**Background**

Hospitals that do keyhole joint surgery need a surgical shaver handpiece. It is a corded motor handle that spins a single-use blade and draws the cut tissue out through itself by suction. The surgeon holds it for long spells in wet gloves. After each operation it is washed and steam-sterilised. We expect to make 2,000 a year.

**Goals**

- Blade speed of at least 10,000 rpm running free, and 0.1 N m at 5,000 rpm when cutting.
- The blade locks when pushed in and comes out at one finger's press: at most 2 mm and 20 N. Laying the handpiece on a table must not release it.
- The thumb sets suction from shut to open with at most 10 N. Any setting stays put, and half flow can be felt. Shut may seep slightly.
- Cuttings 3.5 mm across pass through.
- The suction hose can turn without twisting the hand.
- Factory cost below 900 euros.

**Constraints**

- Without hose and cord fittings, at most 175 mm long, 28 mm wide, and 48 mm high over all controls.
- At most 300 g without cord and plug.
- Blade, measured back from the nose's front: 16 mm hub to 26 mm; its seal needs a cone narrowing to 12.5 mm at 29.5 mm. Two opposite ears, 18.2 to 18.6 mm across and 2.8 mm wide, lock at 10 mm. A 2 x 10 mm cross pin at 44.4 mm drives it. A radio chip sits at about 19 mm.
- Loads: 30 N sideways at the blade's tip, 105 mm ahead of the nose; 0.3 N m when a blade jams; 100 N on any control, the hose connection or the cord.
- Console: 12-pin push-pull socket, three phases, 40 V, 4.4 A, 110 W. It needs rotor position, identity and motor temperature, and stops the motor at 48 °C.
- Hose of 6 to 7 mm bore, vacuum to 0.8 bar.
- Saline, mild washing agents, steam at 134 °C. Motor and plug contacts stay dry.

# The design

**1. The drive sets the size of the handle.** Cutting takes 0.1 N m × 524 rad/s = 52 W. I buy a sterilisable brushless gearmotor, 16.51 mm in diameter and 73.2 mm long, with Hall sensors, in a special high-speed build, as the standard one is too slow. It is rated at 0.117 N m, 83 W and 12,000 rpm unloaded at 40 V. A stator built straight into the handle would save a layer of metal, but its development would fall on only 2,000 pieces a year. The cost aim rules it out.

**2. Suction runs above the motor.** The motor needs a 19 mm bore and the cuttings a 4.5 mm one. Stacked, with walls, they make a body 21.9 mm wide and about 30 mm high at mid-length. Side by side, the same stack would be 30 mm wide, against 28 mm allowed. Suction through the motor's centre fails too: a 3.5 mm hole in its 3.95 mm shaft leaves a wall of 0.2 mm. The section is egg-shaped, with the narrow end round the suction bore.

**3. The housing is aluminium, cut from an extrusion.** Along the motor it has on average about 210 mm² of metal over 107 mm, or 22.5 cm³. That is 61 g in aluminium 6061 and about 180 g in stainless steel, which with the 106 g motor leaves some 15 g of the 300 g for all the rest. The grip is slimmest between the rear threads and the key pin, with 1.45 mm of wall round the motor's bore and 1.35 mm over the suction bore. Walls 1.0 mm and 0.7 mm thicker there would add 17 g and bring the handpiece to 311 g. The suction bore is over 20 diameters long. Extruding it avoids deep drilling and serves the cost aim. It then runs out at the front, where a 5.03 mm plug is pressed into a 5 mm seat. The plug is hollowed to the valve's bore, so no dead end collects tissue. Black anodising protects the outside.

**4. The motor goes in as a cartridge from behind.**
- A seal carrier is screwed to the motor's nose and stops on a shoulder in the bore. An aluminium jacket round the motor presses on it. The cord insert presses on the jacket, and a threaded rear collar clamps them all.
- At 3 N m the M20 x 1 collar gives about 3 / (0.2 × 0.02) = 750 N, or some 14 MPa in the jacket.
- A 2.5 mm key pin in the housing takes the motor's reaction. A jam puts 0.3 N m / 8.6 mm = 35 N on it, or 7 MPa in shear.
- The 1.5 mm cross pin between motor and output shaft sees 0.3 N m / 3.95 mm = 76 N a side.
- At full load 110 − 83 = 27 W becomes heat. Across the 0.1 mm gap round the jacket, air would cost about 24 K. Thermal paste of 1 W/m K costs under 1 K.

**5. Water has to be kept out of the motor's room.** At 12,000 rpm the 5 mm seal track runs at 3.1 m/s, so I use a spring-energised PTFE lip, not an O-ring. The shaft is hardened 420 for this track. Its tip is thinner, 4 mm, so the lip clears the drive pin's hole as the carrier slides on. O-rings on carrier, collar and insert are squeezed by 20%.

**6. The blade locks by a ring that slides across the nose.** A screwed clamp would need two hands. Here one ear pushes a ramped lip aside and the lip springs back in front of it.
- The lip stands 8.1 mm from the axis and the ears reach 9.1 to 9.3 mm, so 1.0 to 1.2 mm of travel frees them. The stroke is 1.4 mm.
- The button stands 0.5 mm above the boss round it. A table top can push it level with the boss, and furthest when the handle lies rolled. The button's top edge is 2.6 mm off its middle, so it then goes in by 14.8 − √(14.3² − 2.6²) = 0.74 mm, short of the 1.0 mm that frees the smallest ears. A boss 0.4 mm lower would let it in by 1.1 mm. The handle's weight of 3 N stays below the spring's force at rest, but a hand leaning on the handle can beat that spring.
- An arched leaf of 0.25 mm strip returns the ring, with an estimated 5 N at rest and 10 to 12.5 N pressed.
- The collet that carries all this is PPSU. It bears steam, and metal there would screen the blade's chip from the antenna coil round it.
- The tip load becomes 30 × (107 + 24) / 24, about 165 N, at the front of the hub. The collet sits on pilots 16.5 mm deep, bonded and locked by two screws in shear.

**7. The thumb turns a barrel across the flow.** A pinched hose would be a wearing part that is hard to clean. The barrel is 10.94 mm in an 11 mm bore, with a 4.3 mm hole. The outlet's upper edge lies 4.95 mm above the barrel's axis, so a barrel under 9.9 mm could not cover it. The lever swings 69.5° and its bridge meets the housing at both ends. Two O-rings, squeezed by 12.5%, seal the barrel and hold its setting by friction. A sprung 2 mm ball drops into a dent 0.2 mm deep at half flow; the dent is shallow so that a dry ball does not wedge.

**8. The hose connection swivels.** A bent stainless tube turns in a sleeve screwed into the housing. Two dog-point screws ride in its groove. With 100 N at the tip, 45 mm from the sleeve's thread relief, the stress there is 4,500 N mm / 27.9 mm³ = 160 MPa. Type 316 yields at about 205 MPa.

**9. Cord and plug are sealed as one.** Silicone strain reliefs are moulded on cord and metal together. At each end a crimp ring behind a shoulder takes the pull. A tethered cap screws over the plug for washing, on an O-ring.

**Making, at 2,000 a year**
- Housing: saw from the extrusion, mill, bore, anodise with the fits masked.
- Collet: mould with 0.1 mm of stock on bore and pilots, turn these, mill the slot.
- Lock ring, lever, second arm: mill from 316. Inside corners are round.
- Cover: turn and mill from 420, harden.
- Latch spring: cut from strip and form. Detent spring: coil.
- Output shaft: turn, drill, harden, grind. Barrel: turn, mill the keys, cross-drill, grind.
- Carrier, retainer, jacket, collar, insert, bore plug, plug nut, cap, sleeve: turn and mill.
- Spigot: bend tube, turn the ends, chrome.
- Reliefs: overmould.

**Bought:** gearmotor, plug, cord, coil, memory chip with temperature sensor, shaft seal, O-rings, pins, screws, ball, crimp rings, tether.

**Assembly**
1. Press bore plug and key pin into the housing, with retaining compound.
2. Pot the coil in the collet. Feed its leads back, seal their bore, bond the collet and fit its screws.
3. Add latch spring, lock ring and cover; the cover snaps on and is bonded.
4. Build the cartridge: output shaft, cross pin, carrier with seal, drive pin, memory chip, jacket. Slide it in on the key pin.
5. Put the collar on the insert before moulding the relief, because its 16.1 mm bore will not pass the 18 mm silicone. Pot the crimp ring, solder the leads, fold in their slack, tighten the collar.
6. Weld lever to barrel, fit the near O-ring and push the barrel in. Fit the far O-ring from the other side, so neither crosses a port. Load the ball and screw on the second arm.
7. Fit sleeve, spigot and screws; tack the screws by laser.
8. Wire the plug, mould its relief, tether the cap. Test for leaks, flow, speed and insulation.

**Check against the brief**
- Size: met; 158.7 mm long, 25.4 mm wide, 43 mm high from button to raised lever, against 175, 28 and 48 mm.
- Grip in wet gloves: to be tested. The housing is smooth; if it slips, it needs ribs or a rougher finish.
- Mass: not shown yet; 311 − 17 = 294 g with collar, insert and relief is an estimate only 6 g under the limit, and paste and potting aren't drawn. To be confirmed on the scales; if it is over, the steel lever and second arm must lose metal. The slim grip has only 1.35 mm of wall over the suction bore, so its resistance to knocks is to be tested.
- Speed and torque: the motor's rating covers both, 12,000 rpm free and 0.117 N m, but the shaft seal's drag comes off it; to be tested. They do not come together: 83 W gives 0.117 N m only up to about 6,800 rpm.
- Jammed blade: pins are lightly stressed; the gearhead, and the glued thread that holds the motor in its carrier, are to be tested.
- Blade fit: met; 16.05 mm bore for the 16 mm hub, keyways 18.8 mm across and 3 mm wide for ears of up to 18.6 and 2.8 mm, cone to 12.5 mm at 29.5 mm, drive pin at 44.4 mm.
- Blade release: travel met, 1.4 mm of the 2 mm allowed; force to be tested. Table release: met; the boss stops a flat table at 0.74 mm, short of the 1.0 mm that frees a blade, even when a hand leans on the handle. To free a blade, a finger has to press the button 0.5 to 0.7 mm below the boss. Whether a gloved one does so with 20 N, part of which the boss takes, is to be tested.
- Side load on the blade: to be tested.
- Cuttings: met as drawn, but barely. The bores are 4.3 mm or more, yet where the barrel's sloping hole meets the level outlet only 3.6 mm of height is left. An extruded bore 0.14 mm low, or a lever that stops 1.5° too far, would use up the margin. The tolerances have to be added up, and the barrel's hole widened if they exceed it.
- Suction control: estimated at 3 to 5 N, and 7 to 9 N when a dry ball leaves its dent; force, feel and holding to be tested. Shut, the barrel overlaps the ports by at least 1.35 mm, but it is a close fit, not a seat, and will seep.
- 100 N on the hose connection: 160 MPa in bending is under yield, but tightening the sleeve adds to it. That leaves 205 − 160 = 45 MPa for preload and notch, from which the torque has to be worked out; then to be tested. On lever, button and cord: to be tested. Only 1.1 mm of PPSU backs the lock ring's stop.
- Hose: the cone, 5.7 to 7.5 mm, suits both bores. The bare spigot turns fully and clears the cord's relief by 0.9 mm. A fitted hose will lean on the relief when pointed at the cord, so free turning past it stays open: the spigot needs a smaller bend, and then a trial with the hose on. Tightness at 0.8 bar of vacuum is to be tested too.
- Reading the blade's chip: to be tested. The coil lies inside the aluminium housing, which weakens its field.
- Console: met; 3 phase, 5 Hall, 2 memory and 2 antenna leads fill the plug's 12 pins, rated at 5 A.
- 48 °C limit: the sensor is there; running time before the stop is to be tested.
- Steam, washing, dry motor and plug: materials chosen for it; to be tested. Hardened 420 resists saline less well than 316.
- Cost: not costed; to be added up from quotes, the special motor's first. The bought motor and the extruded suction bore serve it.

design.py (build123d, millimetres) builds the pieces and their assembly, and ends with product, the parts list, where each made piece names the folder of its shop programs. Part 1 of 2:

FILE: design.py
"""Arthroscopic shaver handpiece with its cord, plug and soaking cap.

The handpiece's frame: x from the housing's rear face to the nose, y toward the valve, z across.
Turned outlines are lists of (x, radius); grooves are (x, width, root diameter).
"""
from functools import cache
from math import asin, atan, cos, degrees, radians, sin, tan

from build123d import *


# Housing
LENGTH, NOSE_D, HEAD_L = 158.7, 25.4, 17
HOUSING_L = LENGTH - HEAD_L
ROWS = [  # x, half width, height over the axis, lean of the flanks
    (0, 11.95, 21.5, 20), (4, 11.95, 21.5, 20), (26, 10.95, 19.3, 22), (86, 10.95, 19.3, 22), (98, 11.95, 20, 22), (116.5, 12.3, 21.8, 14),
    (134, NOSE_D / 2, 12.9, 24), (HOUSING_L, NOSE_D / 2, 12.9, 24)]
REAR_EDGE = 0.5
MOTOR_BORE, MOTOR_BORE_L, CHAMBER_D = 19, 107, 12.5
COLLAR_THREAD, COLLAR_TAPPED = (20, 1), 12.5
COLLAR_SEAT, COLLAR_SEAT_L = 20.5, 4
SKIRT_SEAT, SKIRT_SEAT_L, BASE_SEAT, BASE_SEAT_L, TAIL_SEAT, TAIL_SEAT_L = 23.5, 6.2, 18.5, 14.2, 16, 16.7
LEAD_IN = 0.3  # at 30 degrees, where an O-ring enters a bore
SUCTION_Y, VALVE_X, VALVE_Y = 15.7, 114.3, 13
SUCTION_D, VALVE_D, BRANCH_D, BRANCH_ANGLE = 4.5, 11, 4.3, 37
BORE_PLUG_SEAT, BORE_PLUG_D = 5, 5.03  # the suction bore is extruded right through, and plugged flush at the front
BORE_PLUG_FROM, BORE_PLUG_TO, BORE_PLUG_HOLLOW = 117, 130.5, VALVE_D / 2 + 0.1
SLEEVE_THREAD, SLEEVE_TAPPED, SLEEVE_SEAT, SLEEVE_SEAT_L = (8, 0.75), 9.5, 7.2, 12.5  # the O-ring on its floor keeps the thread dry
RECESS_Z, RECESS_R, RECESS_FAN = 6.5, 7.25, 38
DENT_D, DENT_DEPTH = 2.381, 0.2  # half-flow detent, shallow so that a dry ball does not wedge in its bore
LEAD_Y, LEAD_D, LEAD_END = -10, 2.6, MOTOR_BORE_L - 0.3  # bore for the antenna's leads
LEAD_SEAL_X, LEAD_SEAL_L = 116.5, 10  # epoxy that shuts it
KEY_PIN_X, KEY_PIN_R, KEY_PIN_D, KEY_PIN_L, KEY_PIN_HOLE = 100, 7.85, 2.5, 4, 2.48  # takes the motor's reaction
SET_X, SET_ANGLES, SET_MOUTH = 130.2, (120, 300), 3.4
SET_D, SET_PITCH, SET_L, SET_HEAD, SET_TOP_R = 1.6, 0.35, 4, 3, 12.5  # the heads seat in the housing, the tips stand in shear only

# Collet, from its front face; bore, keyways and taper take the blade's 16 mm hub
COLLET_L, SKIRT_L, COIL_END, TAIL_L = 33.5, 22.9, 16.4, 2.5
HUB_BORE, TAPER_FROM, TAPER_TO, TAIL_BORE = 16.05, 26, 29.5, 12.5
TAIL_D, BASE_D, SKIRT_BORE, SKIRT_D, TAIL_GROOVE = 15.9, 18.4, 21.4, 23.4, (-32.9, 1.3, 14.4)
DRAFT, MOULD_STOCK = tan(radians(0.55)), 0.1  # bore and pilots are moulded with stock, then turned
DIMPLE_D, DIMPLE_R = 1.7, 8.55
KEYWAY_W, KEYWAY_R, KEYWAY_L = 3, 9.4, 14.7
NOSE_ROUND, NOSE_DROP = 3.1, 1.6
SLOT_X, SLOT_W, SLOT_R, STROKE = -10, 3.3, 10.3, 1.4
POCKET_X, LEDGE_Y, FLOOR_Y, FLOOR_HALF = -15.4, -2, -10.1, 8.5

# Cover, lock ring and latch spring, from the collet's front face
COVER_X, COVER_L, COVER_R, COVER_TIP, COVER_CORNER, COVER_PLAY = -16.1, 12.8, 11.9, 4.5, 2, 0.1
COVER_SEAT_R = COVER_R - 0.05  # room for the epoxy
BOSS_R, BOSS_ANGLE, BOSS_FOOT, BOSS_SLOPE = 14.3, 28, 35, 30  # the blade comes free only when the button is below the boss
RING_T, RING_R, LIP_R, LIP_RAMP, RING_FLAT, NOTCH_R = 3.15, 10.2, 8.1, 1.3, -11, 1.7
NOTCH_Y, SLOT_END = NOTCH_R - KEYWAY_R - STROKE, STROKE + RING_R - SLOT_R
RING_X = SLOT_X + (SLOT_W - RING_T) / 2
BUTTON_L, BUTTON_W, BUTTON_TOP, BUTTON_UNDER, BUTTON_PLAY = 7.1, 5.8, -14.8, -11.8, 0.3
BUTTON_X = RING_X + RING_T - BUTTON_L / 2
LEAF_T, LEAF_ANGLE, LEAF_LEG, LEAF_HEEL = 0.25, 80, 1.75, 1  # extra-hard strip; it ends with its heels, which stay clear of the cover
LEAF_W, LEAF_END_W, LEAF_HALF = 5.2, 1.3, 9.7  # it narrows toward the feet, for an even stress
LEAF_FREE = 21
LEAF_H = LEDGE_Y + LEAF_HALF * DRAFT - BUTTON_UNDER
LEAF_R = (LEAF_H - LEAF_T - LEAF_LEG * sin(radians(LEAF_ANGLE))) / (1 - cos(radians(LEAF_ANGLE))) - LEAF_HEEL - LEAF_T
LEAF_X = (POCKET_X + SLOT_X) / 2
COIL_D, COIL_BORE, COIL_L = 20.8, 19, 6

# Gearmotor from its mounting face, seal carrier, output shaft and motor jacket
MOTOR_X, MOTOR_D, MOTOR_L = 87, 16.51, 73.2
MOTOR_THREAD, MOTOR_NOSE, MOTOR_SHAFT_D, MOTOR_SHAFT_L = (15.42, 0.454), 5.56, 3.95, 15.85  # 0.607-56 UNS
PILOT_D, PILOT_L, MOTOR_BOSS_D, MOTOR_BOSS_L = 15.49, 1.65, 9.53, 0.76
PILOT_SEAT, PILOT_SEAT_L = 15.51, 2
CARRIER_D, CARRIER_AF, CARRIER_NOSE_D, CARRIER_L = 18.8, 17, 12.38, 24.5
CARRIER_SHOULDER = MOTOR_BORE_L - MOTOR_X
CARRIER_GROOVE = (21.7, 2, 10.1)
CARRIER_TAPPED, CARRIER_ROOM_L, HUB_ROOM = 7, 9, 9.6
KEY_SLOT_X, KEY_SLOT_W, KEY_SLOT_R = KEY_PIN_X - MOTOR_X - 0.7, 2.6, 7.7
SEAL_X, SEAL_D, SEAL_W, SEAL_FLANGE_D, SEAL_FLANGE_T = 20.5, 8, 2.8, 9.3, 0.4  # the retainer clamps its flange
RETAINER_SEAT, RETAINER_D, RETAINER_BORE, RETAINER_L = 9.4, 9.44, 5.3, 2
SHAFT_X, SHAFT_D, SHAFT_L, SHAFT_HUB_D, SHAFT_HUB_L = 94.5, 4, 22.5, 7.5, 10.6
TRACK_D, TRACK_END, TRACK_RAMP = 5, 16.5, 1.9  # the seal's lip clears the drive pin's hole, and is opened by the ramp
SOCKET_D, SOCKET_L, SOCKET_DRILL, SOCKET_DRILLED = 3.97, 8.9, 3.8, 9.4
CROSS_PIN_X, CROSS_PIN_D, CROSS_PIN_L = 98.5, 1.5, 8
DRIVE_PIN_X, DRIVE_PIN_D, DRIVE_PIN_L = 114.3, 2, 10  # solid; its grooves swell it to 2.15 inside the shaft, and are not drawn
JACKET_X, JACKET_BORE, JACKET_GAP = 12.3, 16.6, 3.175
JACKET_L = MOTOR_X - JACKET_X
TONGUE_W, TONGUE_NOTCH, TONGUE_PLAY, JACKET_TONGUE, INSERT_TONGUE = 4.6, 4.763, 0.2, 1.8, 6  # they key jacket and cord to the carrier

# Suction valve, about its own axis; the lever points along y
LEVER_POSE = 21  # degrees back from upright
LEVER_SHUT, LEVER_HALF, LEVER_OPEN = 26, -21, -43.5
LEVER_R, LEVER_L, LEVER_TIP_W, LEVER_CORNER, BRIDGE_Y = 7.1, 15, 5.6, 0.8, 10.6
ARM_Z, DOME_Z, DOME_R = 6.6, 11, 36
BARREL_D, GLAND_Z, GLAND_W, GLAND_D = 10.94, 4, 1.3, 9.25  # the O-rings run in steam-proof grease
SPACER_D, SPACER_BORE = 10.8, 9.35  # on the second arm; it shuts the far gland, so that no ring crosses a port
KEY_L, KEY_W, KEY_R, KEY_H, KEY_PLAY = 8, 5, 1.5, 1.4, 0.08
KEY_FOOT = BRIDGE_END = ARM_Z - 0.1  # the arms bear on the ends of the keys only
STUB_D, STUB_HOLE, STUB_Z = 3.15, 3.2, 10.8
PORT_ANGLE = -LEVER_OPEN - BRANCH_ANGLE
ARM_SCREW_D, ARM_SCREW_L, ARM_SCREW_HEAD, ARM_SCREW_Z, ARM_SCREW_HOLE = 2, 6, 4.48, 10.9, 2.2
BALL_D, BALL_BORE, BALL_Z, BALL_FLOOR = 2, 2.1, 8.4, 3
DETENT_D, DETENT_WIRE, DETENT_COILS, DETENT_FREE = 2, 0.3, 4, 3.6  # 3.1 N in the dent, 3.8 N outside it
DETENT_L = RECESS_R - BALL_FLOOR - BALL_D / 2 - ((BALL_D / 2) ** 2 - (DETENT_D / 2 - DETENT_WIRE) ** 2) ** 0.5  # the ball nests in the coil

# Spigot sleeve from the housing's rear face; spigot from the sleeve's end, for hose of 6 to 7 mm bore
SLEEVE_D, SLEEVE_L, SLEEVE_AF, SLEEVE_FLATS, SLEEVE_CLOCK, RUN_OUT = 9, 23, 8, (-9.5, -3.3), 45, 60
SLEEVE_BEAD = [(0, 4), (0.3, 4.3), (0.7, 4.3), (1.1, 4.15), (1.3, SLEEVE_D / 2)]  # from its end
STUD_L, STUD_THREAD_L, STUD_RELIEF, STUD_NOSE_D, STUD_TIP_D, STUD_MOUTH = SLEEVE_SEAT_L - 0.1, 8.3, (0, 1.3, 7), 7, 5.6, 4.8
STEM_BORE, STEM_D, STEM_L, STEM_TIP_D, RING_ROOM = 7, 6.92, 9.5, 5.5, 1.4
GRUB_X, GRUB_D, GRUB_PITCH, GRUB_L, DOG_D, DOG_L = 4.7, 1.6, 0.35, 1.6, 1.2, 0.6  # two screws, in shear only
STEM_GROOVE = (GRUB_X - 0.9, 1.6, 5.6)
TUBE_D, TUBE_WALL, BEND_AT, BEND_R, BEND_ANGLE, SPIGOT_LEG, SPIGOT_GAP = 7.938, 1.8, 1.5, 16, 20, 15, 0.1
HOSE_CONE, HOSE_GROOVES = [(0, 2.85), (-12.3, 3.75)], [(-3.5 - 3.2 * k, 1.1, 5.5 + 0.5 * k) for k in range(3)]  # from the tip

# Rear collar, cord insert and strain relief, from the housing's rear face; the collar turns round the insert, which stands still
COLLAR_D, COLLAR_AF, COLLAR_L, COLLAR_FLATS_END = 20.35, 19, 7.5, -1.5
RELIEF_X = -COLLAR_L
COLLAR_BORE, COLLAR_END, COLLAR_GROOVE, COLLAR_RELIEF = 16.1, 10.5, (1.3, 1.3, 18.9), (3.2, 1.6, 18.6)
CORD_D, RELIEF = 6.4, [(0, 9), (-11.5, 9), (-26, 6.9), (-53.5, 4.4)]
TAIL_OD, BARB_L, BARB_GROOVES = 11.5, 10, [(-8, 2, 9.8), (-4, 2, 9.8)]
CORD_HOLE, LINER_L = 7.8, 2  # the silicone lines the cord's hole
INSERT_D, INSERT_GROOVE, INSERT_ROOM, INSERT_MOUTH, INSERT_FLOOR = 16, (-6.5, 1.3, 14.5), 12.5, 1.2, RELIEF_X + LINER_L
CRIMP_D, CRIMP_L = 9, 4
SLACK = [(1, 2.3, -300), (2.5, 4.6, -240), (4, 4.6, -180), (5.5, 4.6, -120), (7, 4.6, -60), (9.5, 4.6, 0)]  # x, radius, angle of the leads' loop

# Plug nut from the back of its flange; plug from the nut's front
NUT_D, NUT_FLANGE, NUT_THREAD_TO, NUT_L, NUT_NECK_D, NUT_AF = 22, 3.5, 11.5, 15, 16, 15
CAP_THREAD = (19, 2)
THREAD_CREST, THREAD_ROOT, THREAD_FLAT = 18.8, 16.8, 0.65  # with play in the cap after both are anodised
NUT_GROOVE = (NUT_FLANGE, 3, 16.7)
TETHER_NECK, TETHER_NECK_D = 2, 15
PLUG_THREAD, PLUG_THREAD_L, NUT_TAPPED, NUT_ROOM, NUT_FLOOR = (12, 1), 5, 7, 11, LINER_L - TETHER_NECK
PLUG_RELIEF = [(0, 8.5), (-11.5, 8.5), (-28, 6.6), (-58, 4.4)]
PLUG_D, PLUG_L, PLUG_CORE, PLUG_NOSE_D, PLUG_NOSE_L, PLUG_GRIP_L, PLUG_PULL = 16, 41, 12.6, 14, 4, 27.5, 1
PLUG_RIBS, PLUG_RIB_FROM, PLUG_RIB_PITCH, PLUG_FINGERS, PLUG_SLIT, PLUG_RIDGE = 10, 6.5, 1.8, 6, 0.3, 0.3

# Soaking cap, from its mouth
CAP_D, CAP_GRIP_L, CAP_TOP_D, CAP_L = 22.2, 31, 19.6, 65
CAP_GROOVE, CAP_EDGE = (58.5, 4, 15), 0.5
CAP_SEAT, CAP_SEAT_L, CAP_TAPPED, CAP_BORE, CAP_DEPTH = 19.2, 3, 11, 17, 54
FLUTES, FLUTE_D, FLUTE_DEPTH, FLUTE_FROM, FLUTE_TO = 8, 9.525, 0.7, 5, 24

# Tether and cable ties
TETHER_D, FERRULE_D, FERRULE_L = 0.7, 4.4, 10
TIE_BUNDLE, TIE_W, TIE_T, TIE_HEAD = 22, 3.6, 1.2, (6.4, 6.2, 4.6)

HAND = Pos(0, 0, NOSE_D / 2) * Rot(17, 0, 0)
PLUG = Pos(-9, 84, NUT_D / 2) * Rot(0, 0, -28)
CAP = Pos(35, 95, 0) * Rot(0, -90, 0) * Rot(10, 0, 0)
FERRULES = [Pos(25, 93, 60.5) * Rot(0, 0, 192) * Rot(0, 18, 0), PLUG * Pos(-TETHER_NECK / 2, -9.5, -5) * Rot(0, 0, -115) * Rot(0, 18, 0)]
TIES = [Pos(-75, 5, 12.5) * Rot(0, 0, 87) * Rot(-18, 55, 0), Pos(-84.5, 117.5, 13.5) * Rot(0, 0, 109) * Rot(-20, 48, 0)]
CORD_LOOPS = [
    (-78, 1, 19), (-103, 16, 23), (-123, 50, 21), (-118, 94, 20), (-86, 120, 19), (-49, 116, 29), (-14, 71, 35), (-22, 28, 30), (-45, 10, 25),
    (-76, 8, 19), (-102, 23, 20), (-117, 53, 16), (-112, 92, 16), (-84, 114, 19), (-54, 111, 24), (-32, 79, 25), (-39, 36, 19), (-55, 17, 16),
    (-77, 5, 12), (-111, 13, 20), (-137, 55, 18), (-128, 88, 14), (-85, 117, 13), (-45, 115, 23), (-19, 73, 26), (-24, 37, 16), (-45, 18, 7),
    (-78, -2, 12), (-103, -7, 27), (-140, 36, 18), (-138, 85, 11), (-87, 124, 13), (-24, 120, 17), (-1, 109, 19), (9, 80, 22), (-5, 34, 16), (-36, 5, 4),
    (-78, 1, 6), (-109, 14, 11), (-138, 45, 9), (-132, 94, 3), (-86, 120, 7), (-43, 117, 17), (-12, 72, 23), (-19, 37, 6), (-46, 23, 3),
    (-76, 9, 6), (-102, 28, 4), (-115, 59, 4), (-108, 95, 9), (-83, 110, 13), (-56, 107, 19), (-37, 80, 19), (-43, 42, 12), (-57, 23, 11),
    (-76, 12, 12), (-105, 19, 11), (-130, 57, 6), (-119, 96, 4), (-84, 114, 7),
]
TETHER_PATH = [(-5, 97, 38), (-23, 104, 37), (-41, 112, 35), (-49, 103, 29), (-45, 88, 24), (-42, 74, 7), (-30, 66, 1)]


def polar(r, angle):
    return r * cos(radians(angle)), r * sin(radians(angle))


def revolved(outline, mode=Mode.ADD, plane=Plane.XY):
    """Turns an outline about the plane's x axis; it is closed along that axis."""
    with BuildSketch(plane) as half:
        Polygon((outline[0][0], 0), *[p for p in outline if p[1]], (outline[-1][0], 0), align=None)
    revolve(half.sketch, Axis(plane.origin, plane.x_dir), mode=mode)


def grooved(x, width, root, plane=Plane.XY):
    with BuildSketch(plane) as half:
        Polygon((x, root / 2), (x + width, root / 2), (x + width, root), (x, root), align=None)
    revolve(half.sketch, Axis(plane.origin, plane.x_dir), mode=Mode.SUBTRACT)


def drilled(at, along, d, depth, point=118):
    """A hole of full diameter to this depth, ending in the drill's point."""
    plane = Plane(at, z_dir=along)
    tip = [(depth + d / 2 / tan(radians(point / 2)), 0)] if point < 180 else []
    revolved([(0, d / 2), *[(depth, d / 2)] * (depth > 0), *tip], Mode.SUBTRACT, Plane(at, plane.z_dir, plane.x_dir))


def flats(count, across, x0, x1, clock=0):
    with BuildSketch(Plane.YZ.offset(x0)) as cuts:
        with PolarLocations(across / 2 + 1, count, clock):
            Rectangle(2, across * 0.7)
    extrude(cuts.sketch, x1 - x0, dir=(1, 0, 0), mode=Mode.SUBTRACT)


def section(x):
    """The housing at x: radius below, radius and centre of the crown, lean of the flanks."""
    x = min(max(x, 0), HOUSING_L)
    a, b = next((a, b) for a, b in zip(ROWS, ROWS[1:]) if x <= b[0])
    t = (x - a[0]) / (b[0] - a[0])
    r, top, lean = (u + (v - u) * t * t * (3 - 2 * t) for u, v in zip(a[1:], b[1:]))
    crown = (r - top * sin(radians(lean))) / (1 - sin(radians(lean)))
    return r, crown, top - crown, lean


def housing_section(x):
    r, crown, centre, lean = section(x)
    (z0, y0), (z1, y1) = polar(r, lean), polar(crown, lean)
    with BuildSketch(Plane.YZ.offset(x)) as egg:
        with BuildLine():
            ThreePointArc((y0, z0), (-r, 0), (y0, -z0))
            Line((y0, -z0), (centre + y1, -z1))
            ThreePointArc((centre + y1, -z1), (centre + crown, 0), (centre + y1, z1))
            Line((centre + y1, z1), (y0, z0))
        make_face()
    return egg.sketch


@cache
def housing_body():
    with BuildPart() as body:
        loft([housing_section(x) for x in range(-10, int(HOUSING_L) + 12, 2)])
        Box(HOUSING_L, 60, 60, align=(Align.MIN, Align.CENTER, Align.CENTER), mode=Mode.INTERSECT)
        chamfer(body.faces().sort_by(Axis.X)[0].edges(), REAR_EDGE)
    return body.part


def recess_outline():
    with BuildSketch() as fan:
        Circle(RECESS_R)
        foot = Vector(polar(RECESS_R, -RECESS_FAN))
        end = foot + Vector(polar(22, 90 - RECESS_FAN))
        Polygon(foot, end, (-end.X, end.Y), (-foot.X, foot.Y), align=None)
    return fan.sketch


DENT_AT = Vector(VALVE_X, VALVE_Y) + Vector(polar(RECESS_R + DENT_DEPTH - DENT_D / 2, LEVER_HALF - 90))
BRANCH_L, BRANCH_WAY = 24, Vector(polar(1, 180 - BRANCH_ANGLE))
SET_WAYS, SET_MOUTH_R = [Vector(0, *polar(1, a)) for a in SET_ANGLES], SET_TOP_R + (SET_MOUTH - SET_HEAD) / 2

def make_housing():
    with BuildPart() as housing:
        add(housing_body())
        for d, depth in ((COLLAR_SEAT, COLLAR_SEAT_L), (COLLAR_THREAD[0], COLLAR_TAPPED), (MOTOR_BORE, MOTOR_BORE_L)):
            drilled((0, 0, 0), (1, 0, 0), d, depth, 180)
        for d, depth in ((SKIRT_SEAT, SKIRT_SEAT_L), (BASE_SEAT, BASE_SEAT_L), (TAIL_SEAT, TAIL_SEAT_L), (CHAMBER_D, HOUSING_L / 2)):
            drilled((HOUSING_L, 0, 0), (-1, 0, 0), d, depth, 180)
        for d, depth in ((SLEEVE_THREAD[0], SLEEVE_TAPPED), (SLEEVE_SEAT, SLEEVE_SEAT_L), (SUCTION_D, VALVE_X)):
            drilled((0, SUCTION_Y, 0), (1, 0, 0), d, depth, 180)
        drilled((HOUSING_L, SUCTION_Y, 0), (-1, 0, 0), BORE_PLUG_SEAT, HOUSING_L - VALVE_X, 180)
        drilled(Vector(VALVE_X, VALVE_Y) - BRANCH_WAY * BRANCH_L, BRANCH_WAY, BRANCH_D, BRANCH_L)
        drilled((HOUSING_L, LEAD_Y, 0), (-1, 0, 0), LEAD_D, HOUSING_L - LEAD_END, 140)
        drilled((KEY_PIN_X, 0, 0), (0, 0, -1), KEY_PIN_HOLE, NOSE_D)
        for way in SET_WAYS:
            drilled(Vector(SET_X, 0, 0) + way * 20, -way, SET_MOUTH, 20 - SET_MOUTH_R, 90)
            drilled(Vector(SET_X, 0, 0) + way * 20, -way, SET_D, 12)
        with Locations((VALVE_X, VALVE_Y)):
            Cylinder(VALVE_D / 2, NOSE_D, mode=Mode.SUBTRACT)
        for side in (1, -1):
            with BuildSketch(Plane.XY.offset(side * RECESS_Z)):
                with Locations((VALVE_X, VALVE_Y)):
                    add(recess_outline())
                if side < 0:
                    with Locations(DENT_AT):
                        Circle(DENT_D / 2)
            extrude(amount=side * NOSE_D, mode=Mode.SUBTRACT)
        for at, along, d in (((0, 0, 0), (1, 0, 0), COLLAR_SEAT), ((MOTOR_BORE_L, 0, 0), (1, 0, 0), CHAMBER_D), ((HOUSING_L - BASE_SEAT_L, 0, 0), (-1, 0, 0), TAIL_SEAT),
                             *(((VALVE_X, VALVE_Y, side * RECESS_Z), (0, 0, -side), VALVE_D) for side in (1, -1))):
            drilled(at, along, d + 2 * LEAD_IN, 0, 60)
    return housing.part


def make_bore_plug():
    """Flush with the hump outside, and hollowed to the valve's bore inside, so that it leaves no dead end."""
    with BuildPart() as plug:
        revolved([(BORE_PLUG_FROM, BORE_PLUG_D / 2), (BORE_PLUG_TO, BORE_PLUG_D / 2)])
        with Locations((0, -SUCTION_Y)):
            add(housing_body(), mode=Mode.INTERSECT)
        with Locations((VALVE_X, VALVE_Y - SUCTION_Y)):
            Cylinder(BORE_PLUG_HOLLOW, VALVE_D, mode=Mode.SUBTRACT)
    return plug.part


COLLET_PILOTS = [(-COLLET_L, TAIL_D / 2), (TAIL_L - COLLET_L, TAIL_D / 2), (TAIL_L - COLLET_L, BASE_D / 2 - 0.3), (TAIL_L - COLLET_L + 0.3, BASE_D / 2),
                 (-SKIRT_L, BASE_D / 2), (-SKIRT_L, SKIRT_D / 2), (-HEAD_L, SKIRT_D / 2), (-HEAD_L, NOSE_D / 2 + 0.1)]
COLLET_BORE = [(0, HUB_BORE / 2 + LEAD_IN), (-0.5, HUB_BORE / 2), (-TAPER_FROM, HUB_BORE / 2), (-TAPER_TO, TAIL_BORE / 2), (-COLLET_L, TAIL_BORE / 2)]


def collet_core():
    """The hub's bore as moulded, with its keyways and sealing taper."""
    hub, tail = HUB_BORE / 2 - MOULD_STOCK, TAIL_BORE / 2 - MOULD_STOCK
    with BuildPart() as core:
        revolved([(-COLLET_L, tail - (COLLET_L - TAPER_TO) * DRAFT), (-TAPER_TO, tail), (-TAPER_FROM, hub - TAPER_FROM * DRAFT), (0, hub)])
        for x in (-KEYWAY_L, 0):
            with BuildSketch(Plane.YZ.offset(x)):
                SlotOverall(2 * (KEYWAY_R + (x - SLOT_X) * DRAFT), KEYWAY_W + 2 * (x - SLOT_X) * DRAFT)
        loft()
    return core.part


def collet_moulding():
    r, step = NOSE_D / 2, TAIL_L - COLLET_L
    tail, base, skirt = (d / 2 + MOULD_STOCK for d in (TAIL_D, BASE_D, SKIRT_D))
    with BuildPart() as collet:
        with BuildSketch():
            with BuildLine():
                Polyline((0, r - NOSE_DROP), (0, 0), (-COLLET_L, 0), (-COLLET_L, tail), (step, tail), (step, base), (-COIL_END, base - (COIL_END + step) * DRAFT),
                         (-COIL_END, SKIRT_BORE / 2 - (SKIRT_L - COIL_END) * DRAFT), (-SKIRT_L, SKIRT_BORE / 2), (-SKIRT_L, skirt),
                         (-HEAD_L, skirt + (SKIRT_L - HEAD_L) * DRAFT), (-HEAD_L, r), (-NOSE_ROUND, r))
                TangentArc((-NOSE_ROUND, r), (0, r - NOSE_DROP), tangent=(1, 0))
            make_face()
        revolve(axis=Axis.X)
        with BuildPart(mode=Mode.SUBTRACT):  # recess for the cover
            with BuildSketch():
                add(cover_outline(COVER_PLAY))
            extrude(amount=r, both=True, taper=-0.6)
            Cylinder(COVER_SEAT_R, 2 * COLLET_L, rotation=(0, 90, 0), mode=Mode.SUBTRACT)
        with BuildPart(mode=Mode.SUBTRACT):  # pocket for the latch spring, with an arched floor
            with BuildSketch():
                Polygon((POCKET_X, LEDGE_Y), (POCKET_X, -r), (SLOT_X + 0.5, -r), (SLOT_X + 0.5, LEDGE_Y), align=None)
            extrude(amount=r, both=True, taper=-0.6)
            with BuildSketch(Plane.YZ):
                with BuildLine():
                    ThreePointArc((LEDGE_Y, -FLOOR_HALF), (FLOOR_Y, 0), (LEDGE_Y, FLOOR_HALF))
                    Polyline((LEDGE_Y, FLOOR_HALF), (0, FLOOR_HALF), (0, -FLOOR_HALF), (LEDGE_Y, -FLOOR_HALF))
                make_face()
            extrude(amount=HEAD_L, dir=(-1, 0, 0), mode=Mode.SUBTRACT)
        add(collet_core(), mode=Mode.SUBTRACT)
    return collet.part


def make_collet():
    with BuildPart() as collet:
        add(collet_moulding())
        revolved([*COLLET_PILOTS, (0, NOSE_D)], Mode.INTERSECT)
        revolved(COLLET_BORE, Mode.SUBTRACT)
        grooved(*TAIL_GROOVE)
        with BuildSketch(Plane.YZ.offset(SLOT_X)):
            SlotCenterPoint((-NOSE_D / 2, 0), (SLOT_END, 0), 2 * SLOT_R)
        extrude(amount=SLOT_W, mode=Mode.SUBTRACT)
        for way in SET_WAYS:
            drilled(Vector(SET_X - LENGTH, 0, 0) + way * (DIMPLE_R + 1), -way, DIMPLE_D, 1)
    return collet.part


def cover_outline(play=0):
    """The cover seen from the side."""
    with BuildSketch() as outline:
        with Locations((COVER_X + COVER_L / 2, COVER_TIP + play)):
            RectangleRounded(COVER_L + 2 * play, NOSE_D, COVER_CORNER + play, align=(Align.CENTER, Align.MAX))
    return outline.sketch


BOSS_RUN = (BOSS_R - NOSE_D / 2) / tan(radians(BOSS_SLOPE))
COVER_RING = [(COVER_X, NOSE_D / 2), (COVER_X + BOSS_RUN, BOSS_R), (COVER_X + COVER_L - BOSS_RUN, BOSS_R), (COVER_X + COVER_L, NOSE_D / 2)]


def cover_section():
    (y0, z0), (y1, z1) = polar(NOSE_D / 2, 180 - BOSS_FOOT), polar(BOSS_R, 180 - BOSS_ANGLE)
    with BuildSketch() as shape:
        Circle(NOSE_D / 2)
        Polygon((y0, z0), (y1, z1), (-BOSS_R - 1, z1), (-BOSS_R - 1, -z1), (y1, -z1), (y0, -z0), align=None)
    return shape.sketch


def make_cover():
    with BuildPart() as cover:
        revolved(COVER_RING)
        with BuildSketch(Plane.YZ):
            add(cover_section())
            Circle(COVER_R, mode=Mode.SUBTRACT)
        extrude(amount=-HEAD_L, mode=Mode.INTERSECT)
        extrude(cover_outline(), NOSE_D, both=True, mode=Mode.INTERSECT)
        with BuildSketch(Plane.XZ):
            with Locations((BUTTON_X, 0)):
                SlotOverall(BUTTON_L + 2 * BUTTON_PLAY, BUTTON_W + 2 * BUTTON_PLAY)
        extrude(amount=NOSE_D, mode=Mode.SUBTRACT)
    return cover.part


def ring_outline():
    with BuildSketch() as ring:
        SlotCenterPoint((-RING_R, 0), (0, 0), 2 * RING_R)
        Circle(COVER_R, mode=Mode.INTERSECT)
        split(bisect_by=Plane.YZ.offset(RING_FLAT))
    return ring.sketch


def ring_opening():
    with BuildSketch() as opening:
        SlotCenterPoint((-STROKE / 2, 0), (0, 0), 2 * LIP_R)
        SlotCenterPoint((-LIP_R / 2, 0), (NOTCH_Y, 0), 2 * NOTCH_R)  # for the hub's second ear
    return opening.sketch


def make_lock_ring():
    front, ramp = RING_X + RING_T, LIP_RAMP / tan(radians(30))
    with BuildPart() as ring:
        with BuildSketch(Plane.YZ.offset(RING_X)):
            add(ring_outline())
            add(ring_opening(), mode=Mode.SUBTRACT)
        extrude(amount=RING_T)
        revolved([(front - ramp - 1, LIP_R - tan(radians(30))), (front, LIP_R + LIP_RAMP)], Mode.SUBTRACT)  # the lip's lead-in
        with BuildSketch(Plane.XZ.offset(-RING_FLAT)):
            with Locations((BUTTON_X, 0)):
                SlotOverall(BUTTON_L, BUTTON_W)
        extrude(amount=RING_FLAT - BUTTON_TOP)
        with Locations((RING_X, BUTTON_UNDER)):  # room for the spring under the button
            Box(BUTTON_L, 1, BUTTON_L, align=(Align.MAX, Align.MIN, Align.CENTER), mode=Mode.SUBTRACT)
        chamfer(ring.faces().sort_by(Axis.Y)[0].edges(), 0.3)
    return ring.part


def make_latch_spring():
    """The crown's outside is at the origin, the feet toward +y."""
    with BuildPart() as spring:
        with BuildSketch(Plane.YZ):
            with BuildLine():
                arch = JernArc((LEAF_T / 2, 0), (0, 1), LEAF_R + LEAF_T / 2, -LEAF_ANGLE)
                leg = Line(arch @ 1, arch @ 1 + arch % 1 * LEAF_LEG)
                JernArc(leg @ 1, leg % 1, LEAF_HEEL + LEAF_T / 2, LEAF_ANGLE)
            trace(line_width=LEAF_T)
            mirror(about=Plane.XZ)
        extrude(amount=LEAF_W, both=True, dir=(1, 0, 0))
        with BuildSketch(Plane.XZ):
            Trapezoid(LEAF_W, LEAF_HALF + 1, degrees(atan(2 * LEAF_HALF / (LEAF_W - LEAF_END_W))), align=(Align.CENTER, Align.MIN))
            mirror(about=Plane.XZ)
        extrude(amount=2 * LEAF_H, both=True, mode=Mode.INTERSECT)
    return spring.part


def make_tube(outer, inner, length):
    with BuildPart() as tube:
        with BuildSketch(Plane.YZ):
            Circle(outer / 2)
            Circle(inner / 2, mode=Mode.SUBTRACT)
        extrude(amount=length)
    return tube.part


TERMINAL_R, TERMINALS = 4.6, range(0, 360, 45)  # three phases, Hall supply, return and three signals


def make_gearmotor():
    with BuildPart() as motor:
        for d, x in ((MOTOR_D, 0), (PILOT_D, PILOT_L), (MOTOR_THREAD[0], MOTOR_NOSE), (MOTOR_BOSS_D, MOTOR_NOSE + MOTOR_BOSS_L)):
            revolved([(-MOTOR_L, d / 2), (x, d / 2)])
        drilled((-MOTOR_NOSE, 0, 0), (1, 0, 0), MOTOR_SHAFT_D + 0.05, 3 * MOTOR_NOSE, 180)
        with BuildSketch(Plane.YZ.offset(-MOTOR_L)):  # stubs for its flying leads, which are spliced to the cord
            with PolarLocations(TERMINAL_R, len(TERMINALS)):
                Circle(0.4)
        extrude(amount=-2)
    return motor.part


def make_motor_shaft():
    with BuildPart() as shaft:
        revolved([(0.05 - MOTOR_NOSE, MOTOR_SHAFT_D / 2), (MOTOR_SHAFT_L, MOTOR_SHAFT_D / 2)])
        with Locations((CROSS_PIN_X - MOTOR_X, 0)):  # ordered with this hole
            Hole(CROSS_PIN_D / 2)
    return shaft.part


CARRIER = [(0, CARRIER_D / 2), (CARRIER_SHOULDER - 0.3, CARRIER_D / 2), (CARRIER_SHOULDER, CARRIER_D / 2 - 0.3),
           (CARRIER_SHOULDER, CARRIER_NOSE_D / 2), (CARRIER_L - 0.3, CARRIER_NOSE_D / 2), (CARRIER_L, CARRIER_NOSE_D / 2 - 0.3)]
CARRIER_ROOM = MOTOR_THREAD[0] - 1.08 * MOTOR_THREAD[1]
SEAL_STEP = SEAL_X + SEAL_FLANGE_T
GLAND = [(CARRIER_ROOM_L, HUB_ROOM / 2), (SEAL_X - RETAINER_L - 0.5, HUB_ROOM / 2), (SEAL_X - RETAINER_L, RETAINER_SEAT / 2), (SEAL_STEP, RETAINER_SEAT / 2),
         (SEAL_STEP, SEAL_D / 2 + 0.2), (SEAL_STEP + 0.5, SEAL_D / 2), (CARRIER_L, SEAL_D / 2)]


def make_tongue(length):
    """A strip of the jacket's wall, on the far side."""
    with BuildPart() as tongue:
        add(make_tube(CARRIER_D, JACKET_BORE, length))
        Box(2 * length, TONGUE_W, CARRIER_D, align=(Align.CENTER, Align.CENTER, Align.MAX), mode=Mode.INTERSECT)
    return tongue.part


def notched(tongue):
    """Room for a tongue of this length in the rear face."""
    Box(tongue + TONGUE_PLAY, TONGUE_NOTCH, CARRIER_D, align=(Align.MIN, Align.CENTER, Align.MAX), mode=Mode.SUBTRACT)


def key_slot():
    with BuildSketch(Plane.XY.offset(-KEY_SLOT_R)) as slot:
        SlotCenterPoint(((KEY_SLOT_X + CARRIER_SHOULDER) / 2, 0), (KEY_SLOT_X, 0), KEY_SLOT_W)
    return slot.sketch


def make_seal_carrier():
    with BuildPart() as carrier:
        revolved(CARRIER)
        grooved(*CARRIER_GROOVE)
        for d, depth in ((PILOT_SEAT, PILOT_SEAT_L), (MOTOR_THREAD[0], CARRIER_TAPPED), (CARRIER_ROOM, CARRIER_ROOM_L)):
            drilled((0, 0, 0), (1, 0, 0), d, depth, 180)
        revolved(GLAND, Mode.SUBTRACT)
        flats(2, CARRIER_AF, 0, CARRIER_SHOULDER)  # for a spanner; the antenna's leads pass along one
        extrude(key_slot(), -CARRIER_D, mode=Mode.SUBTRACT)
        notched(JACKET_TONGUE)
    return carrier.part


def make_shaft_seal():
    r, outer = TRACK_D / 2 - 0.1, SEAL_D / 2 + 0.04  # both lips press
    with BuildPart() as seal:
        with BuildSketch():
            Polygon((0, r + 0.2), (1, r + 0.2), (2, r), (SEAL_W - 0.3, r), (SEAL_W - 0.3, r + 0.4), (1.1, r + 0.55), (1.1, outer - 0.55), (SEAL_W, outer - 0.4),
                    (SEAL_W, outer), (SEAL_FLANGE_T, outer), (SEAL_FLANGE_T, SEAL_FLANGE_D / 2), (0, SEAL_FLANGE_D / 2), align=None)
        revolve(axis=Axis.X)
    return seal.part


def make_seal_retainer():
    return make_tube(RETAINER_D, RETAINER_BORE, RETAINER_L)


SHAFT = [(0, SHAFT_HUB_D / 2), (SHAFT_HUB_L - 0.5, SHAFT_HUB_D / 2), (SHAFT_HUB_L, SHAFT_HUB_D / 2 - 0.5), (SHAFT_HUB_L, TRACK_D / 2), (TRACK_END, TRACK_D / 2),
         (TRACK_END + TRACK_RAMP, SHAFT_D / 2), (SHAFT_L - 1, SHAFT_D / 2), (SHAFT_L, SHAFT_D / 2 - 0.4)]


def make_output_shaft():
    with BuildPart() as shaft:
        revolved(SHAFT)
        drilled((0, 0, 0), (1, 0, 0), SOCKET_D, SOCKET_L, 180)
        drilled((0, 0, 0), (1, 0, 0), SOCKET_DRILL, SOCKET_DRILLED)
        for x, d in ((CROSS_PIN_X, CROSS_PIN_D), (DRIVE_PIN_X, DRIVE_PIN_D)):
            with Locations((x - SHAFT_X, 0)):
                Hole(d / 2)
    return shaft.part


def make_motor_jacket():
    """Takes the collar's thrust past the motor to the carrier, and the motor's heat, through thermal paste, to the housing."""
    with BuildPart() as jacket:
        add(make_tube(CARRIER_D, JACKET_BORE, JACKET_L))
        with Locations((JACKET_L, 0)):
            add(make_tongue(JACKET_TONGUE))
        notched(INSERT_TONGUE)
        with Locations((0, -CARRIER_D / 2)):  # slit for the antenna's leads
            Box(2 * JACKET_L, CARRIER_D / 2, JACKET_GAP, mode=Mode.SUBTRACT)
    return jacket.part


def make_pin(d, length):
    with BuildPart() as pin:
        Cylinder(d / 2, length, align=(Align.CENTER, Align.CENTER, Align.MIN))
        chamfer(pin.edges().filter_by(GeomType.CIRCLE), d / 10)
    return pin.part


BARREL = [(-ARM_Z - KEY_H, GLAND_D / 2 - LEAD_IN), (-KEY_FOOT, GLAND_D / 2 - LEAD_IN), (0.5 - KEY_FOOT, GLAND_D / 2), (-GLAND_Z, GLAND_D / 2),
          (-GLAND_Z, BARREL_D / 2), (KEY_FOOT - 0.8, BARREL_D / 2), (KEY_FOOT, BARREL_D / 2 - 0.5), (ARM_Z + KEY_H, BARREL_D / 2 - 0.5),
          (ARM_Z + KEY_H, STUB_D / 2), (STUB_Z, STUB_D / 2)]
BARREL_TAPPED, BARREL_DRILLED = 3.8, 4.5


def make_valve_barrel():
    with BuildPart() as barrel:
        revolved(BARREL, plane=Plane.ZX)
        grooved(GLAND_Z, GLAND_W, GLAND_D, Plane.ZX)
        for side in (1, -1):
            with BuildSketch(Plane.XY.offset(side * KEY_FOOT)):
                Circle(BARREL_D / 2)
                RectangleRounded(KEY_L, KEY_W, KEY_R, mode=Mode.SUBTRACT)
            extrude(amount=side * (ARM_Z + KEY_H - KEY_FOOT), mode=Mode.SUBTRACT)
        drilled(polar(-VALVE_D, PORT_ANGLE), polar(1, PORT_ANGLE), BRANCH_D, 2 * VALVE_D)
        drilled((0, 0, -ARM_Z - KEY_H), (0, 0, 1), ARM_SCREW_D, BARREL_TAPPED, 180)
        drilled((0, 0, -ARM_Z - KEY_H), (0, 0, 1), 1.6, BARREL_DRILLED, 180)
    return barrel.part


def arm_outline():
    with BuildSketch() as arm:
        corner = Vector(LEVER_TIP_W / 2, LEVER_L)
        flank = Vector(polar(LEVER_R, degrees(asin(LEVER_R / corner.length) - asin(corner.X / corner.length))))
        Circle(LEVER_R)
        Polygon(flank, corner, (-corner.X, corner.Y), (-flank.X, flank.Y), align=None)
        fillet(arm.vertices().group_by(Axis.Y)[-1], LEVER_CORNER)
    return arm.sketch


def bridge_outline():
    with BuildSketch() as bridge:
        add(arm_outline())
        split(bisect_by=Plane.ZX.offset(BRIDGE_Y))
    return bridge.sketch


def domed_arm():
    with BuildPart() as arm:
        with BuildSketch(Plane.XY.offset(ARM_Z)):
            add(arm_outline())
        extrude(amount=DOME_Z)
        with Locations((0, 0, DOME_Z - DOME_R)):
            Sphere(DOME_R, rotation=(0, 90, 0), mode=Mode.INTERSECT)
        with BuildSketch(Plane.XY.offset(ARM_Z)):
            RectangleRounded(KEY_L + KEY_PLAY, KEY_W + KEY_PLAY, KEY_R)
        extrude(amount=KEY_H, mode=Mode.SUBTRACT)
    return arm.part

def make_lever():
    with BuildPart() as lever:
        add(domed_arm())
        with BuildSketch(Plane.XY.offset(-BRIDGE_END)):
            add(bridge_outline())
        extrude(amount=BRIDGE_END + ARM_Z)
        Hole(STUB_HOLE / 2)
    return lever.part


def make_second_arm():
    with BuildPart() as arm:
        add(domed_arm())
        with BuildSketch(Plane.XY.offset(GLAND_Z + GLAND_W)):
            Circle(SPACER_D / 2)
            Circle(SPACER_BORE / 2, mode=Mode.SUBTRACT)
        extrude(amount=ARM_Z - GLAND_Z - GLAND_W)
        with Locations((0, 0, ARM_SCREW_Z)):
            CounterSinkHole(ARM_SCREW_HOLE / 2, ARM_SCREW_HEAD / 2, counter_sink_angle=90)
        drilled((0, -LEVER_R, BALL_Z), (0, 1, 0), BALL_BORE, LEVER_R - BALL_FLOOR, 180)
    return arm.part


SLEEVE_BODY = [(x - SLEEVE_L, r) for x, r in SLEEVE_BEAD]
STUD = [(0, SLEEVE_D / 2), (0, SLEEVE_THREAD[0] / 2), (STUD_THREAD_L - 0.5, SLEEVE_THREAD[0] / 2), (STUD_THREAD_L, STUD_NOSE_D / 2),
        (SLEEVE_SEAT_L - RING_ROOM, STUD_NOSE_D / 2), (SLEEVE_SEAT_L - RING_ROOM, STUD_TIP_D / 2), (STUD_L - 0.25, STUD_TIP_D / 2), (STUD_L, STUD_TIP_D / 2 - 0.15)]


def make_spigot_sleeve():
    (x0, x1), r, run = SLEEVE_FLATS, SLEEVE_AF / 2, tan(radians(RUN_OUT))
    with BuildPart() as flat:
        with BuildSketch():
            Polygon((x0, r), (x1, r), (x1 + run, r + 1), (x0 - run, r + 1), align=None)
        extrude(amount=r, both=True)
    with BuildPart() as sleeve:
        revolved([*SLEEVE_BODY, *STUD])
        grooved(*STUD_RELIEF)
        for d, depth in ((STEM_BORE, STEM_L), (SUCTION_D, SLEEVE_L + STUD_L)):
            drilled((-SLEEVE_L, 0, 0), (1, 0, 0), d, depth, 180)
        drilled((STUD_L, 0, 0), (-1, 0, 0), STUD_MOUTH, 0)
        with Locations([Rot(SLEEVE_CLOCK + 90 * k, 0, 0) for k in range(4)]):
            add(flat.part, mode=Mode.SUBTRACT)
        drilled((GRUB_X - SLEEVE_L, 0, SLEEVE_D), (0, 0, -1), GRUB_D, 2 * SLEEVE_D)
    return sleeve.part


STEM = [(-SPIGOT_GAP, STEM_D / 2), (STEM_L - RING_ROOM, STEM_D / 2), (STEM_L - RING_ROOM, STEM_TIP_D / 2),
        (STEM_L - SPIGOT_GAP - 0.25, STEM_TIP_D / 2), (STEM_L - SPIGOT_GAP, STEM_TIP_D / 2 - 0.15)]
SPIGOT_WAY = Vector(polar(1, 180 + BEND_ANGLE))
SPIGOT_TIP = Vector(-BEND_AT, -BEND_R) + Vector(polar(BEND_R, 90 + BEND_ANGLE)) + SPIGOT_WAY * SPIGOT_LEG


def make_spigot():
    tip = Plane(SPIGOT_TIP, SPIGOT_WAY, (0, 0, 1))
    with BuildPart() as spigot:
        with BuildLine() as path:
            stem = Line((STEM[-1][0], 0), (-BEND_AT, 0))
            bend = JernArc(stem @ 1, stem % 1, BEND_R, BEND_ANGLE)
            Line(bend @ 1, SPIGOT_TIP)
        with BuildSketch(Plane.YZ.offset(STEM[-1][0])):
            Circle(TUBE_D / 2)
            Circle(TUBE_D / 2 - TUBE_WALL, mode=Mode.SUBTRACT)
        sweep(path=path.line)
        for outline, plane in ((STEM, Plane.XY), (HOSE_CONE, tip)):
            with BuildSketch(plane):
                Polygon((outline[0][0], TUBE_D), *outline, (outline[-1][0], TUBE_D), align=None)
            revolve(axis=Axis(plane.origin, plane.x_dir), mode=Mode.SUBTRACT)
        grooved(*STEM_GROOVE)
        for groove in HOSE_GROOVES:
            grooved(*groove, tip)
    return spigot.part


def cord_tail(x):
    """The tail that a strain relief is moulded on, behind a face at x: its outline and grooves."""
    return [(x - BARB_L, TAIL_OD / 2), (x, TAIL_OD / 2)], [(x + at, width, root) for at, width, root in BARB_GROOVES]


COLLAR = [(-COLLAR_L, COLLAR_D / 2), (COLLAR_RELIEF[0], COLLAR_D / 2), (COLLAR_RELIEF[0], COLLAR_THREAD[0] / 2),
          (COLLAR_END - 0.6, COLLAR_THREAD[0] / 2), (COLLAR_END, COLLAR_THREAD[0] / 2 - 0.6)]
COLLAR_INSIDE = [(COLLAR_END, COLLAR_BORE / 2 + LEAD_IN), (COLLAR_END - 0.5, COLLAR_BORE / 2), (-COLLAR_L, COLLAR_BORE / 2)]


def make_rear_collar():
    with BuildPart() as collar:
        revolved(COLLAR)
        revolved(COLLAR_INSIDE, Mode.SUBTRACT)
        for groove in (COLLAR_GROOVE, COLLAR_RELIEF):
            grooved(*groove)
        flats(6, COLLAR_AF, -COLLAR_L, COLLAR_FLATS_END)
    return collar.part


INSERT = [*cord_tail(RELIEF_X)[0], (RELIEF_X, INSERT_D / 2), (COLLAR_END, INSERT_D / 2), (COLLAR_END, CARRIER_D / 2), (JACKET_X, CARRIER_D / 2)]
INSERT_INSIDE = [(JACKET_X, INSERT_ROOM / 2 + INSERT_MOUTH), (JACKET_X - INSERT_MOUTH, INSERT_ROOM / 2), (INSERT_FLOOR, INSERT_ROOM / 2)]


def make_cord_insert():
    with BuildPart() as insert:
        revolved(INSERT)
        for groove in (INSERT_GROOVE, *cord_tail(RELIEF_X)[1]):
            grooved(*groove)
        revolved(INSERT_INSIDE, Mode.SUBTRACT)
        drilled((INSERT_FLOOR, 0, 0), (-1, 0, 0), CORD_HOLE, LINER_L + BARB_L, 180)
        with Locations((JACKET_X, 0)):
            add(make_tongue(INSERT_TONGUE))
    return insert.part


def relief_body(outline):
    with BuildPart() as body:
        revolved(outline)
        fillet(body.edges().filter_by(GeomType.CIRCLE).sort_by(Axis.X)[1:-1], 20)
        fillet(body.edges().filter_by(GeomType.CIRCLE).sort_by(Axis.X)[0], 0.6)
    return body.part


def make_strain_relief(outline=RELIEF):
    tail, grooves = cord_tail(0)
    with BuildPart() as relief:
        add(relief_body(outline))
        with BuildPart(mode=Mode.SUBTRACT):
            revolved(tail)
            for groove in grooves:
                grooved(*groove)
        revolved([(-BARB_L, CORD_HOLE / 2), (LINER_L, CORD_HOLE / 2)])
        drilled((LINER_L, 0, 0), (-1, 0, 0), CORD_D, LINER_L - outline[-1][0], 180)
    return relief.part


def make_plug_relief():
    return make_strain_relief(PLUG_RELIEF)


NUT = [*cord_tail(-TETHER_NECK)[0], (-TETHER_NECK, TETHER_NECK_D / 2), (0, TETHER_NECK_D / 2), (0, NUT_D / 2 - 0.5), (0.5, NUT_D / 2),
       (NUT_FLANGE - 0.5, NUT_D / 2), (NUT_FLANGE, NUT_D / 2 - 0.5), (NUT_FLANGE, THREAD_CREST / 2), (NUT_THREAD_TO - 1, THREAD_CREST / 2),
       (NUT_THREAD_TO, NUT_NECK_D / 2), (NUT_L, NUT_NECK_D / 2)]
THREAD_START = NUT_FLANGE + CAP_THREAD[1]


def make_plug_nut():
    major, pitch = THREAD_CREST, CAP_THREAD[1]
    root, mouth = THREAD_ROOT / 2, THREAD_FLAT / 2 + ((major - THREAD_ROOT) / 2 + 0.1) * tan(radians(30))
    with BuildPart() as turn:  # one turn of the groove of the cap's thread
        with BuildLine() as helix:
            Helix(pitch, pitch, root)
        with BuildSketch(Plane.XZ):
            Polygon((root, -THREAD_FLAT / 2), (major / 2 + 0.1, -mouth), (major / 2 + 0.1, mouth), (root, THREAD_FLAT / 2), align=None)
        sweep(path=helix.line, is_frenet=True)
    with BuildPart() as nut:
        revolved(NUT)
        for groove in (NUT_GROOVE, *cord_tail(-TETHER_NECK)[1]):
            grooved(*groove)
        for k in range(4):
            with Locations(Plane.YZ.offset(THREAD_START + k * pitch)):
                add(turn.part, mode=Mode.SUBTRACT)
        for d, depth in ((PLUG_THREAD[0], NUT_TAPPED), (NUT_ROOM, NUT_L - NUT_FLOOR), (CORD_HOLE, NUT_L + TETHER_NECK + BARB_L)):
            drilled((NUT_L, 0, 0), (-1, 0, 0), d, depth, 180)
        flats(2, NUT_AF, NUT_THREAD_TO, NUT_L, 90)
    return nut.part


def make_plug():
    nose, core = PLUG_L - PLUG_NOSE_L, PLUG_CORE / 2
    with BuildPart() as plug:
        revolved([(-PLUG_THREAD_L, PLUG_THREAD[0] / 2), (0, PLUG_THREAD[0] / 2), (0, PLUG_D / 2), (2, PLUG_D / 2), (2, core), (nose, core),
                  (nose, PLUG_NOSE_D / 2), (PLUG_L - 0.4, PLUG_NOSE_D / 2), (PLUG_L, PLUG_NOSE_D / 2 - 0.4)])
        drilled((PLUG_L, 0, 0), (-1, 0, 0), 11, 9, 180)
        with BuildSketch(Plane.YZ.offset(PLUG_L - 9)):  # twelve pins
            with Locations(*[polar(3.8, a) for a in range(0, 360, 40)], *[polar(1.3, a) for a in range(0, 360, 120)]):
                Circle(0.45)
        extrude(amount=6)
    return plug.part


def make_plug_sleeve():
    rear, front, r = 2 + PLUG_PULL, PLUG_L - PLUG_NOSE_L, PLUG_NOSE_D / 2
    with BuildPart() as sleeve:
        revolved([(rear, PLUG_D / 2), (PLUG_GRIP_L - 0.4, PLUG_D / 2), (PLUG_GRIP_L, PLUG_D / 2 - 0.4), (PLUG_GRIP_L, r), (front - 2.2, r),
                  (front - 1.8, r + PLUG_RIDGE), (front - 1.2, r + PLUG_RIDGE), (front - 0.8, r - PLUG_RIDGE), (front, r - PLUG_RIDGE)])
        drilled((0, 0, 0), (1, 0, 0), PLUG_CORE + 0.1, PLUG_L, 180)
        for k in range(PLUG_RIBS):
            grooved(PLUG_RIB_FROM + k * PLUG_RIB_PITCH, 0.7, PLUG_D - 0.8)
        with BuildSketch(Plane.YZ.offset(PLUG_GRIP_L)):  # slits between the latch fingers
            with PolarLocations(r, PLUG_FINGERS, 90):
                Rectangle(2, PLUG_SLIT)
        extrude(amount=front - PLUG_GRIP_L, mode=Mode.SUBTRACT)
    return sleeve.part


CAP_NECK = [(CAP_GROOVE[0] - CAP_EDGE, CAP_TOP_D / 2), (CAP_GROOVE[0], CAP_TOP_D / 2 - CAP_EDGE),
            (sum(CAP_GROOVE[:2]), CAP_TOP_D / 2 - CAP_EDGE), (sum(CAP_GROOVE[:2]) + CAP_EDGE, CAP_TOP_D / 2)]
CAP_OUT = [(0, CAP_D / 2 - CAP_EDGE), (CAP_EDGE, CAP_D / 2), (CAP_GRIP_L - 0.8, CAP_D / 2), (CAP_GRIP_L, CAP_TOP_D / 2), *CAP_NECK,
           (CAP_L - 0.6, CAP_TOP_D / 2), (CAP_L, CAP_TOP_D / 2 - 0.6)]
FLUTE_R = CAP_D / 2 - FLUTE_DEPTH + FLUTE_D / 2
FLUTE_ANGLES = [(k + 0.5) * 360 / FLUTES for k in range(FLUTES)]


def make_cap():
    with BuildPart() as flute:
        with BuildSketch():
            SlotCenterPoint(((FLUTE_FROM + FLUTE_TO) / 2, 0), (FLUTE_TO, 0), FLUTE_D)
            split(bisect_by=Plane.ZX)
        revolve(axis=Axis.X)
    with BuildPart() as cap:
        revolved(CAP_OUT)
        grooved(*CAP_GROOVE)
        for d, depth in ((CAP_SEAT, CAP_SEAT_L), (CAP_THREAD[0], CAP_TAPPED), (CAP_BORE, CAP_DEPTH)):
            drilled((0, 0, 0), (1, 0, 0), d, depth, 180)
        with Locations([Rot(angle, 0, 0) * Pos(0, FLUTE_R, 0) for angle in FLUTE_ANGLES]):
            add(flute.part, mode=Mode.SUBTRACT)
    return cap.part


def make_o_ring(bore, cord):
    with BuildPart() as ring:
        Torus((bore + cord) / 2, cord / 2)
    return ring.part


def make_screw(d, length, head, key):
    """Countersunk, with a hexagon for this key; its top is at z = 0."""
    with BuildPart() as screw:
        revolved([(-length, 0.38 * d), (0.12 * d - length, d / 2), ((d - head) / 2, d / 2), (0, head / 2)], plane=Plane.ZX)
        with BuildSketch():
            RegularPolygon(key / 2, 6, major_radius=False)
        extrude(amount=-0.75 * key, mode=Mode.SUBTRACT)
    return screw.part


def make_spigot_screw():
    with BuildPart() as screw:
        revolved([(-GRUB_L, DOG_D / 2), (DOG_L - GRUB_L, DOG_D / 2), (DOG_L - GRUB_L, GRUB_D / 2), (0, GRUB_D / 2)], plane=Plane.ZX)
        Box(0.3, GRUB_D, 0.4, align=(Align.CENTER, Align.CENTER, Align.MAX), mode=Mode.SUBTRACT)
    return screw.part

def make_ball():
    with BuildPart() as ball:
        Sphere(BALL_D / 2)
    return ball.part
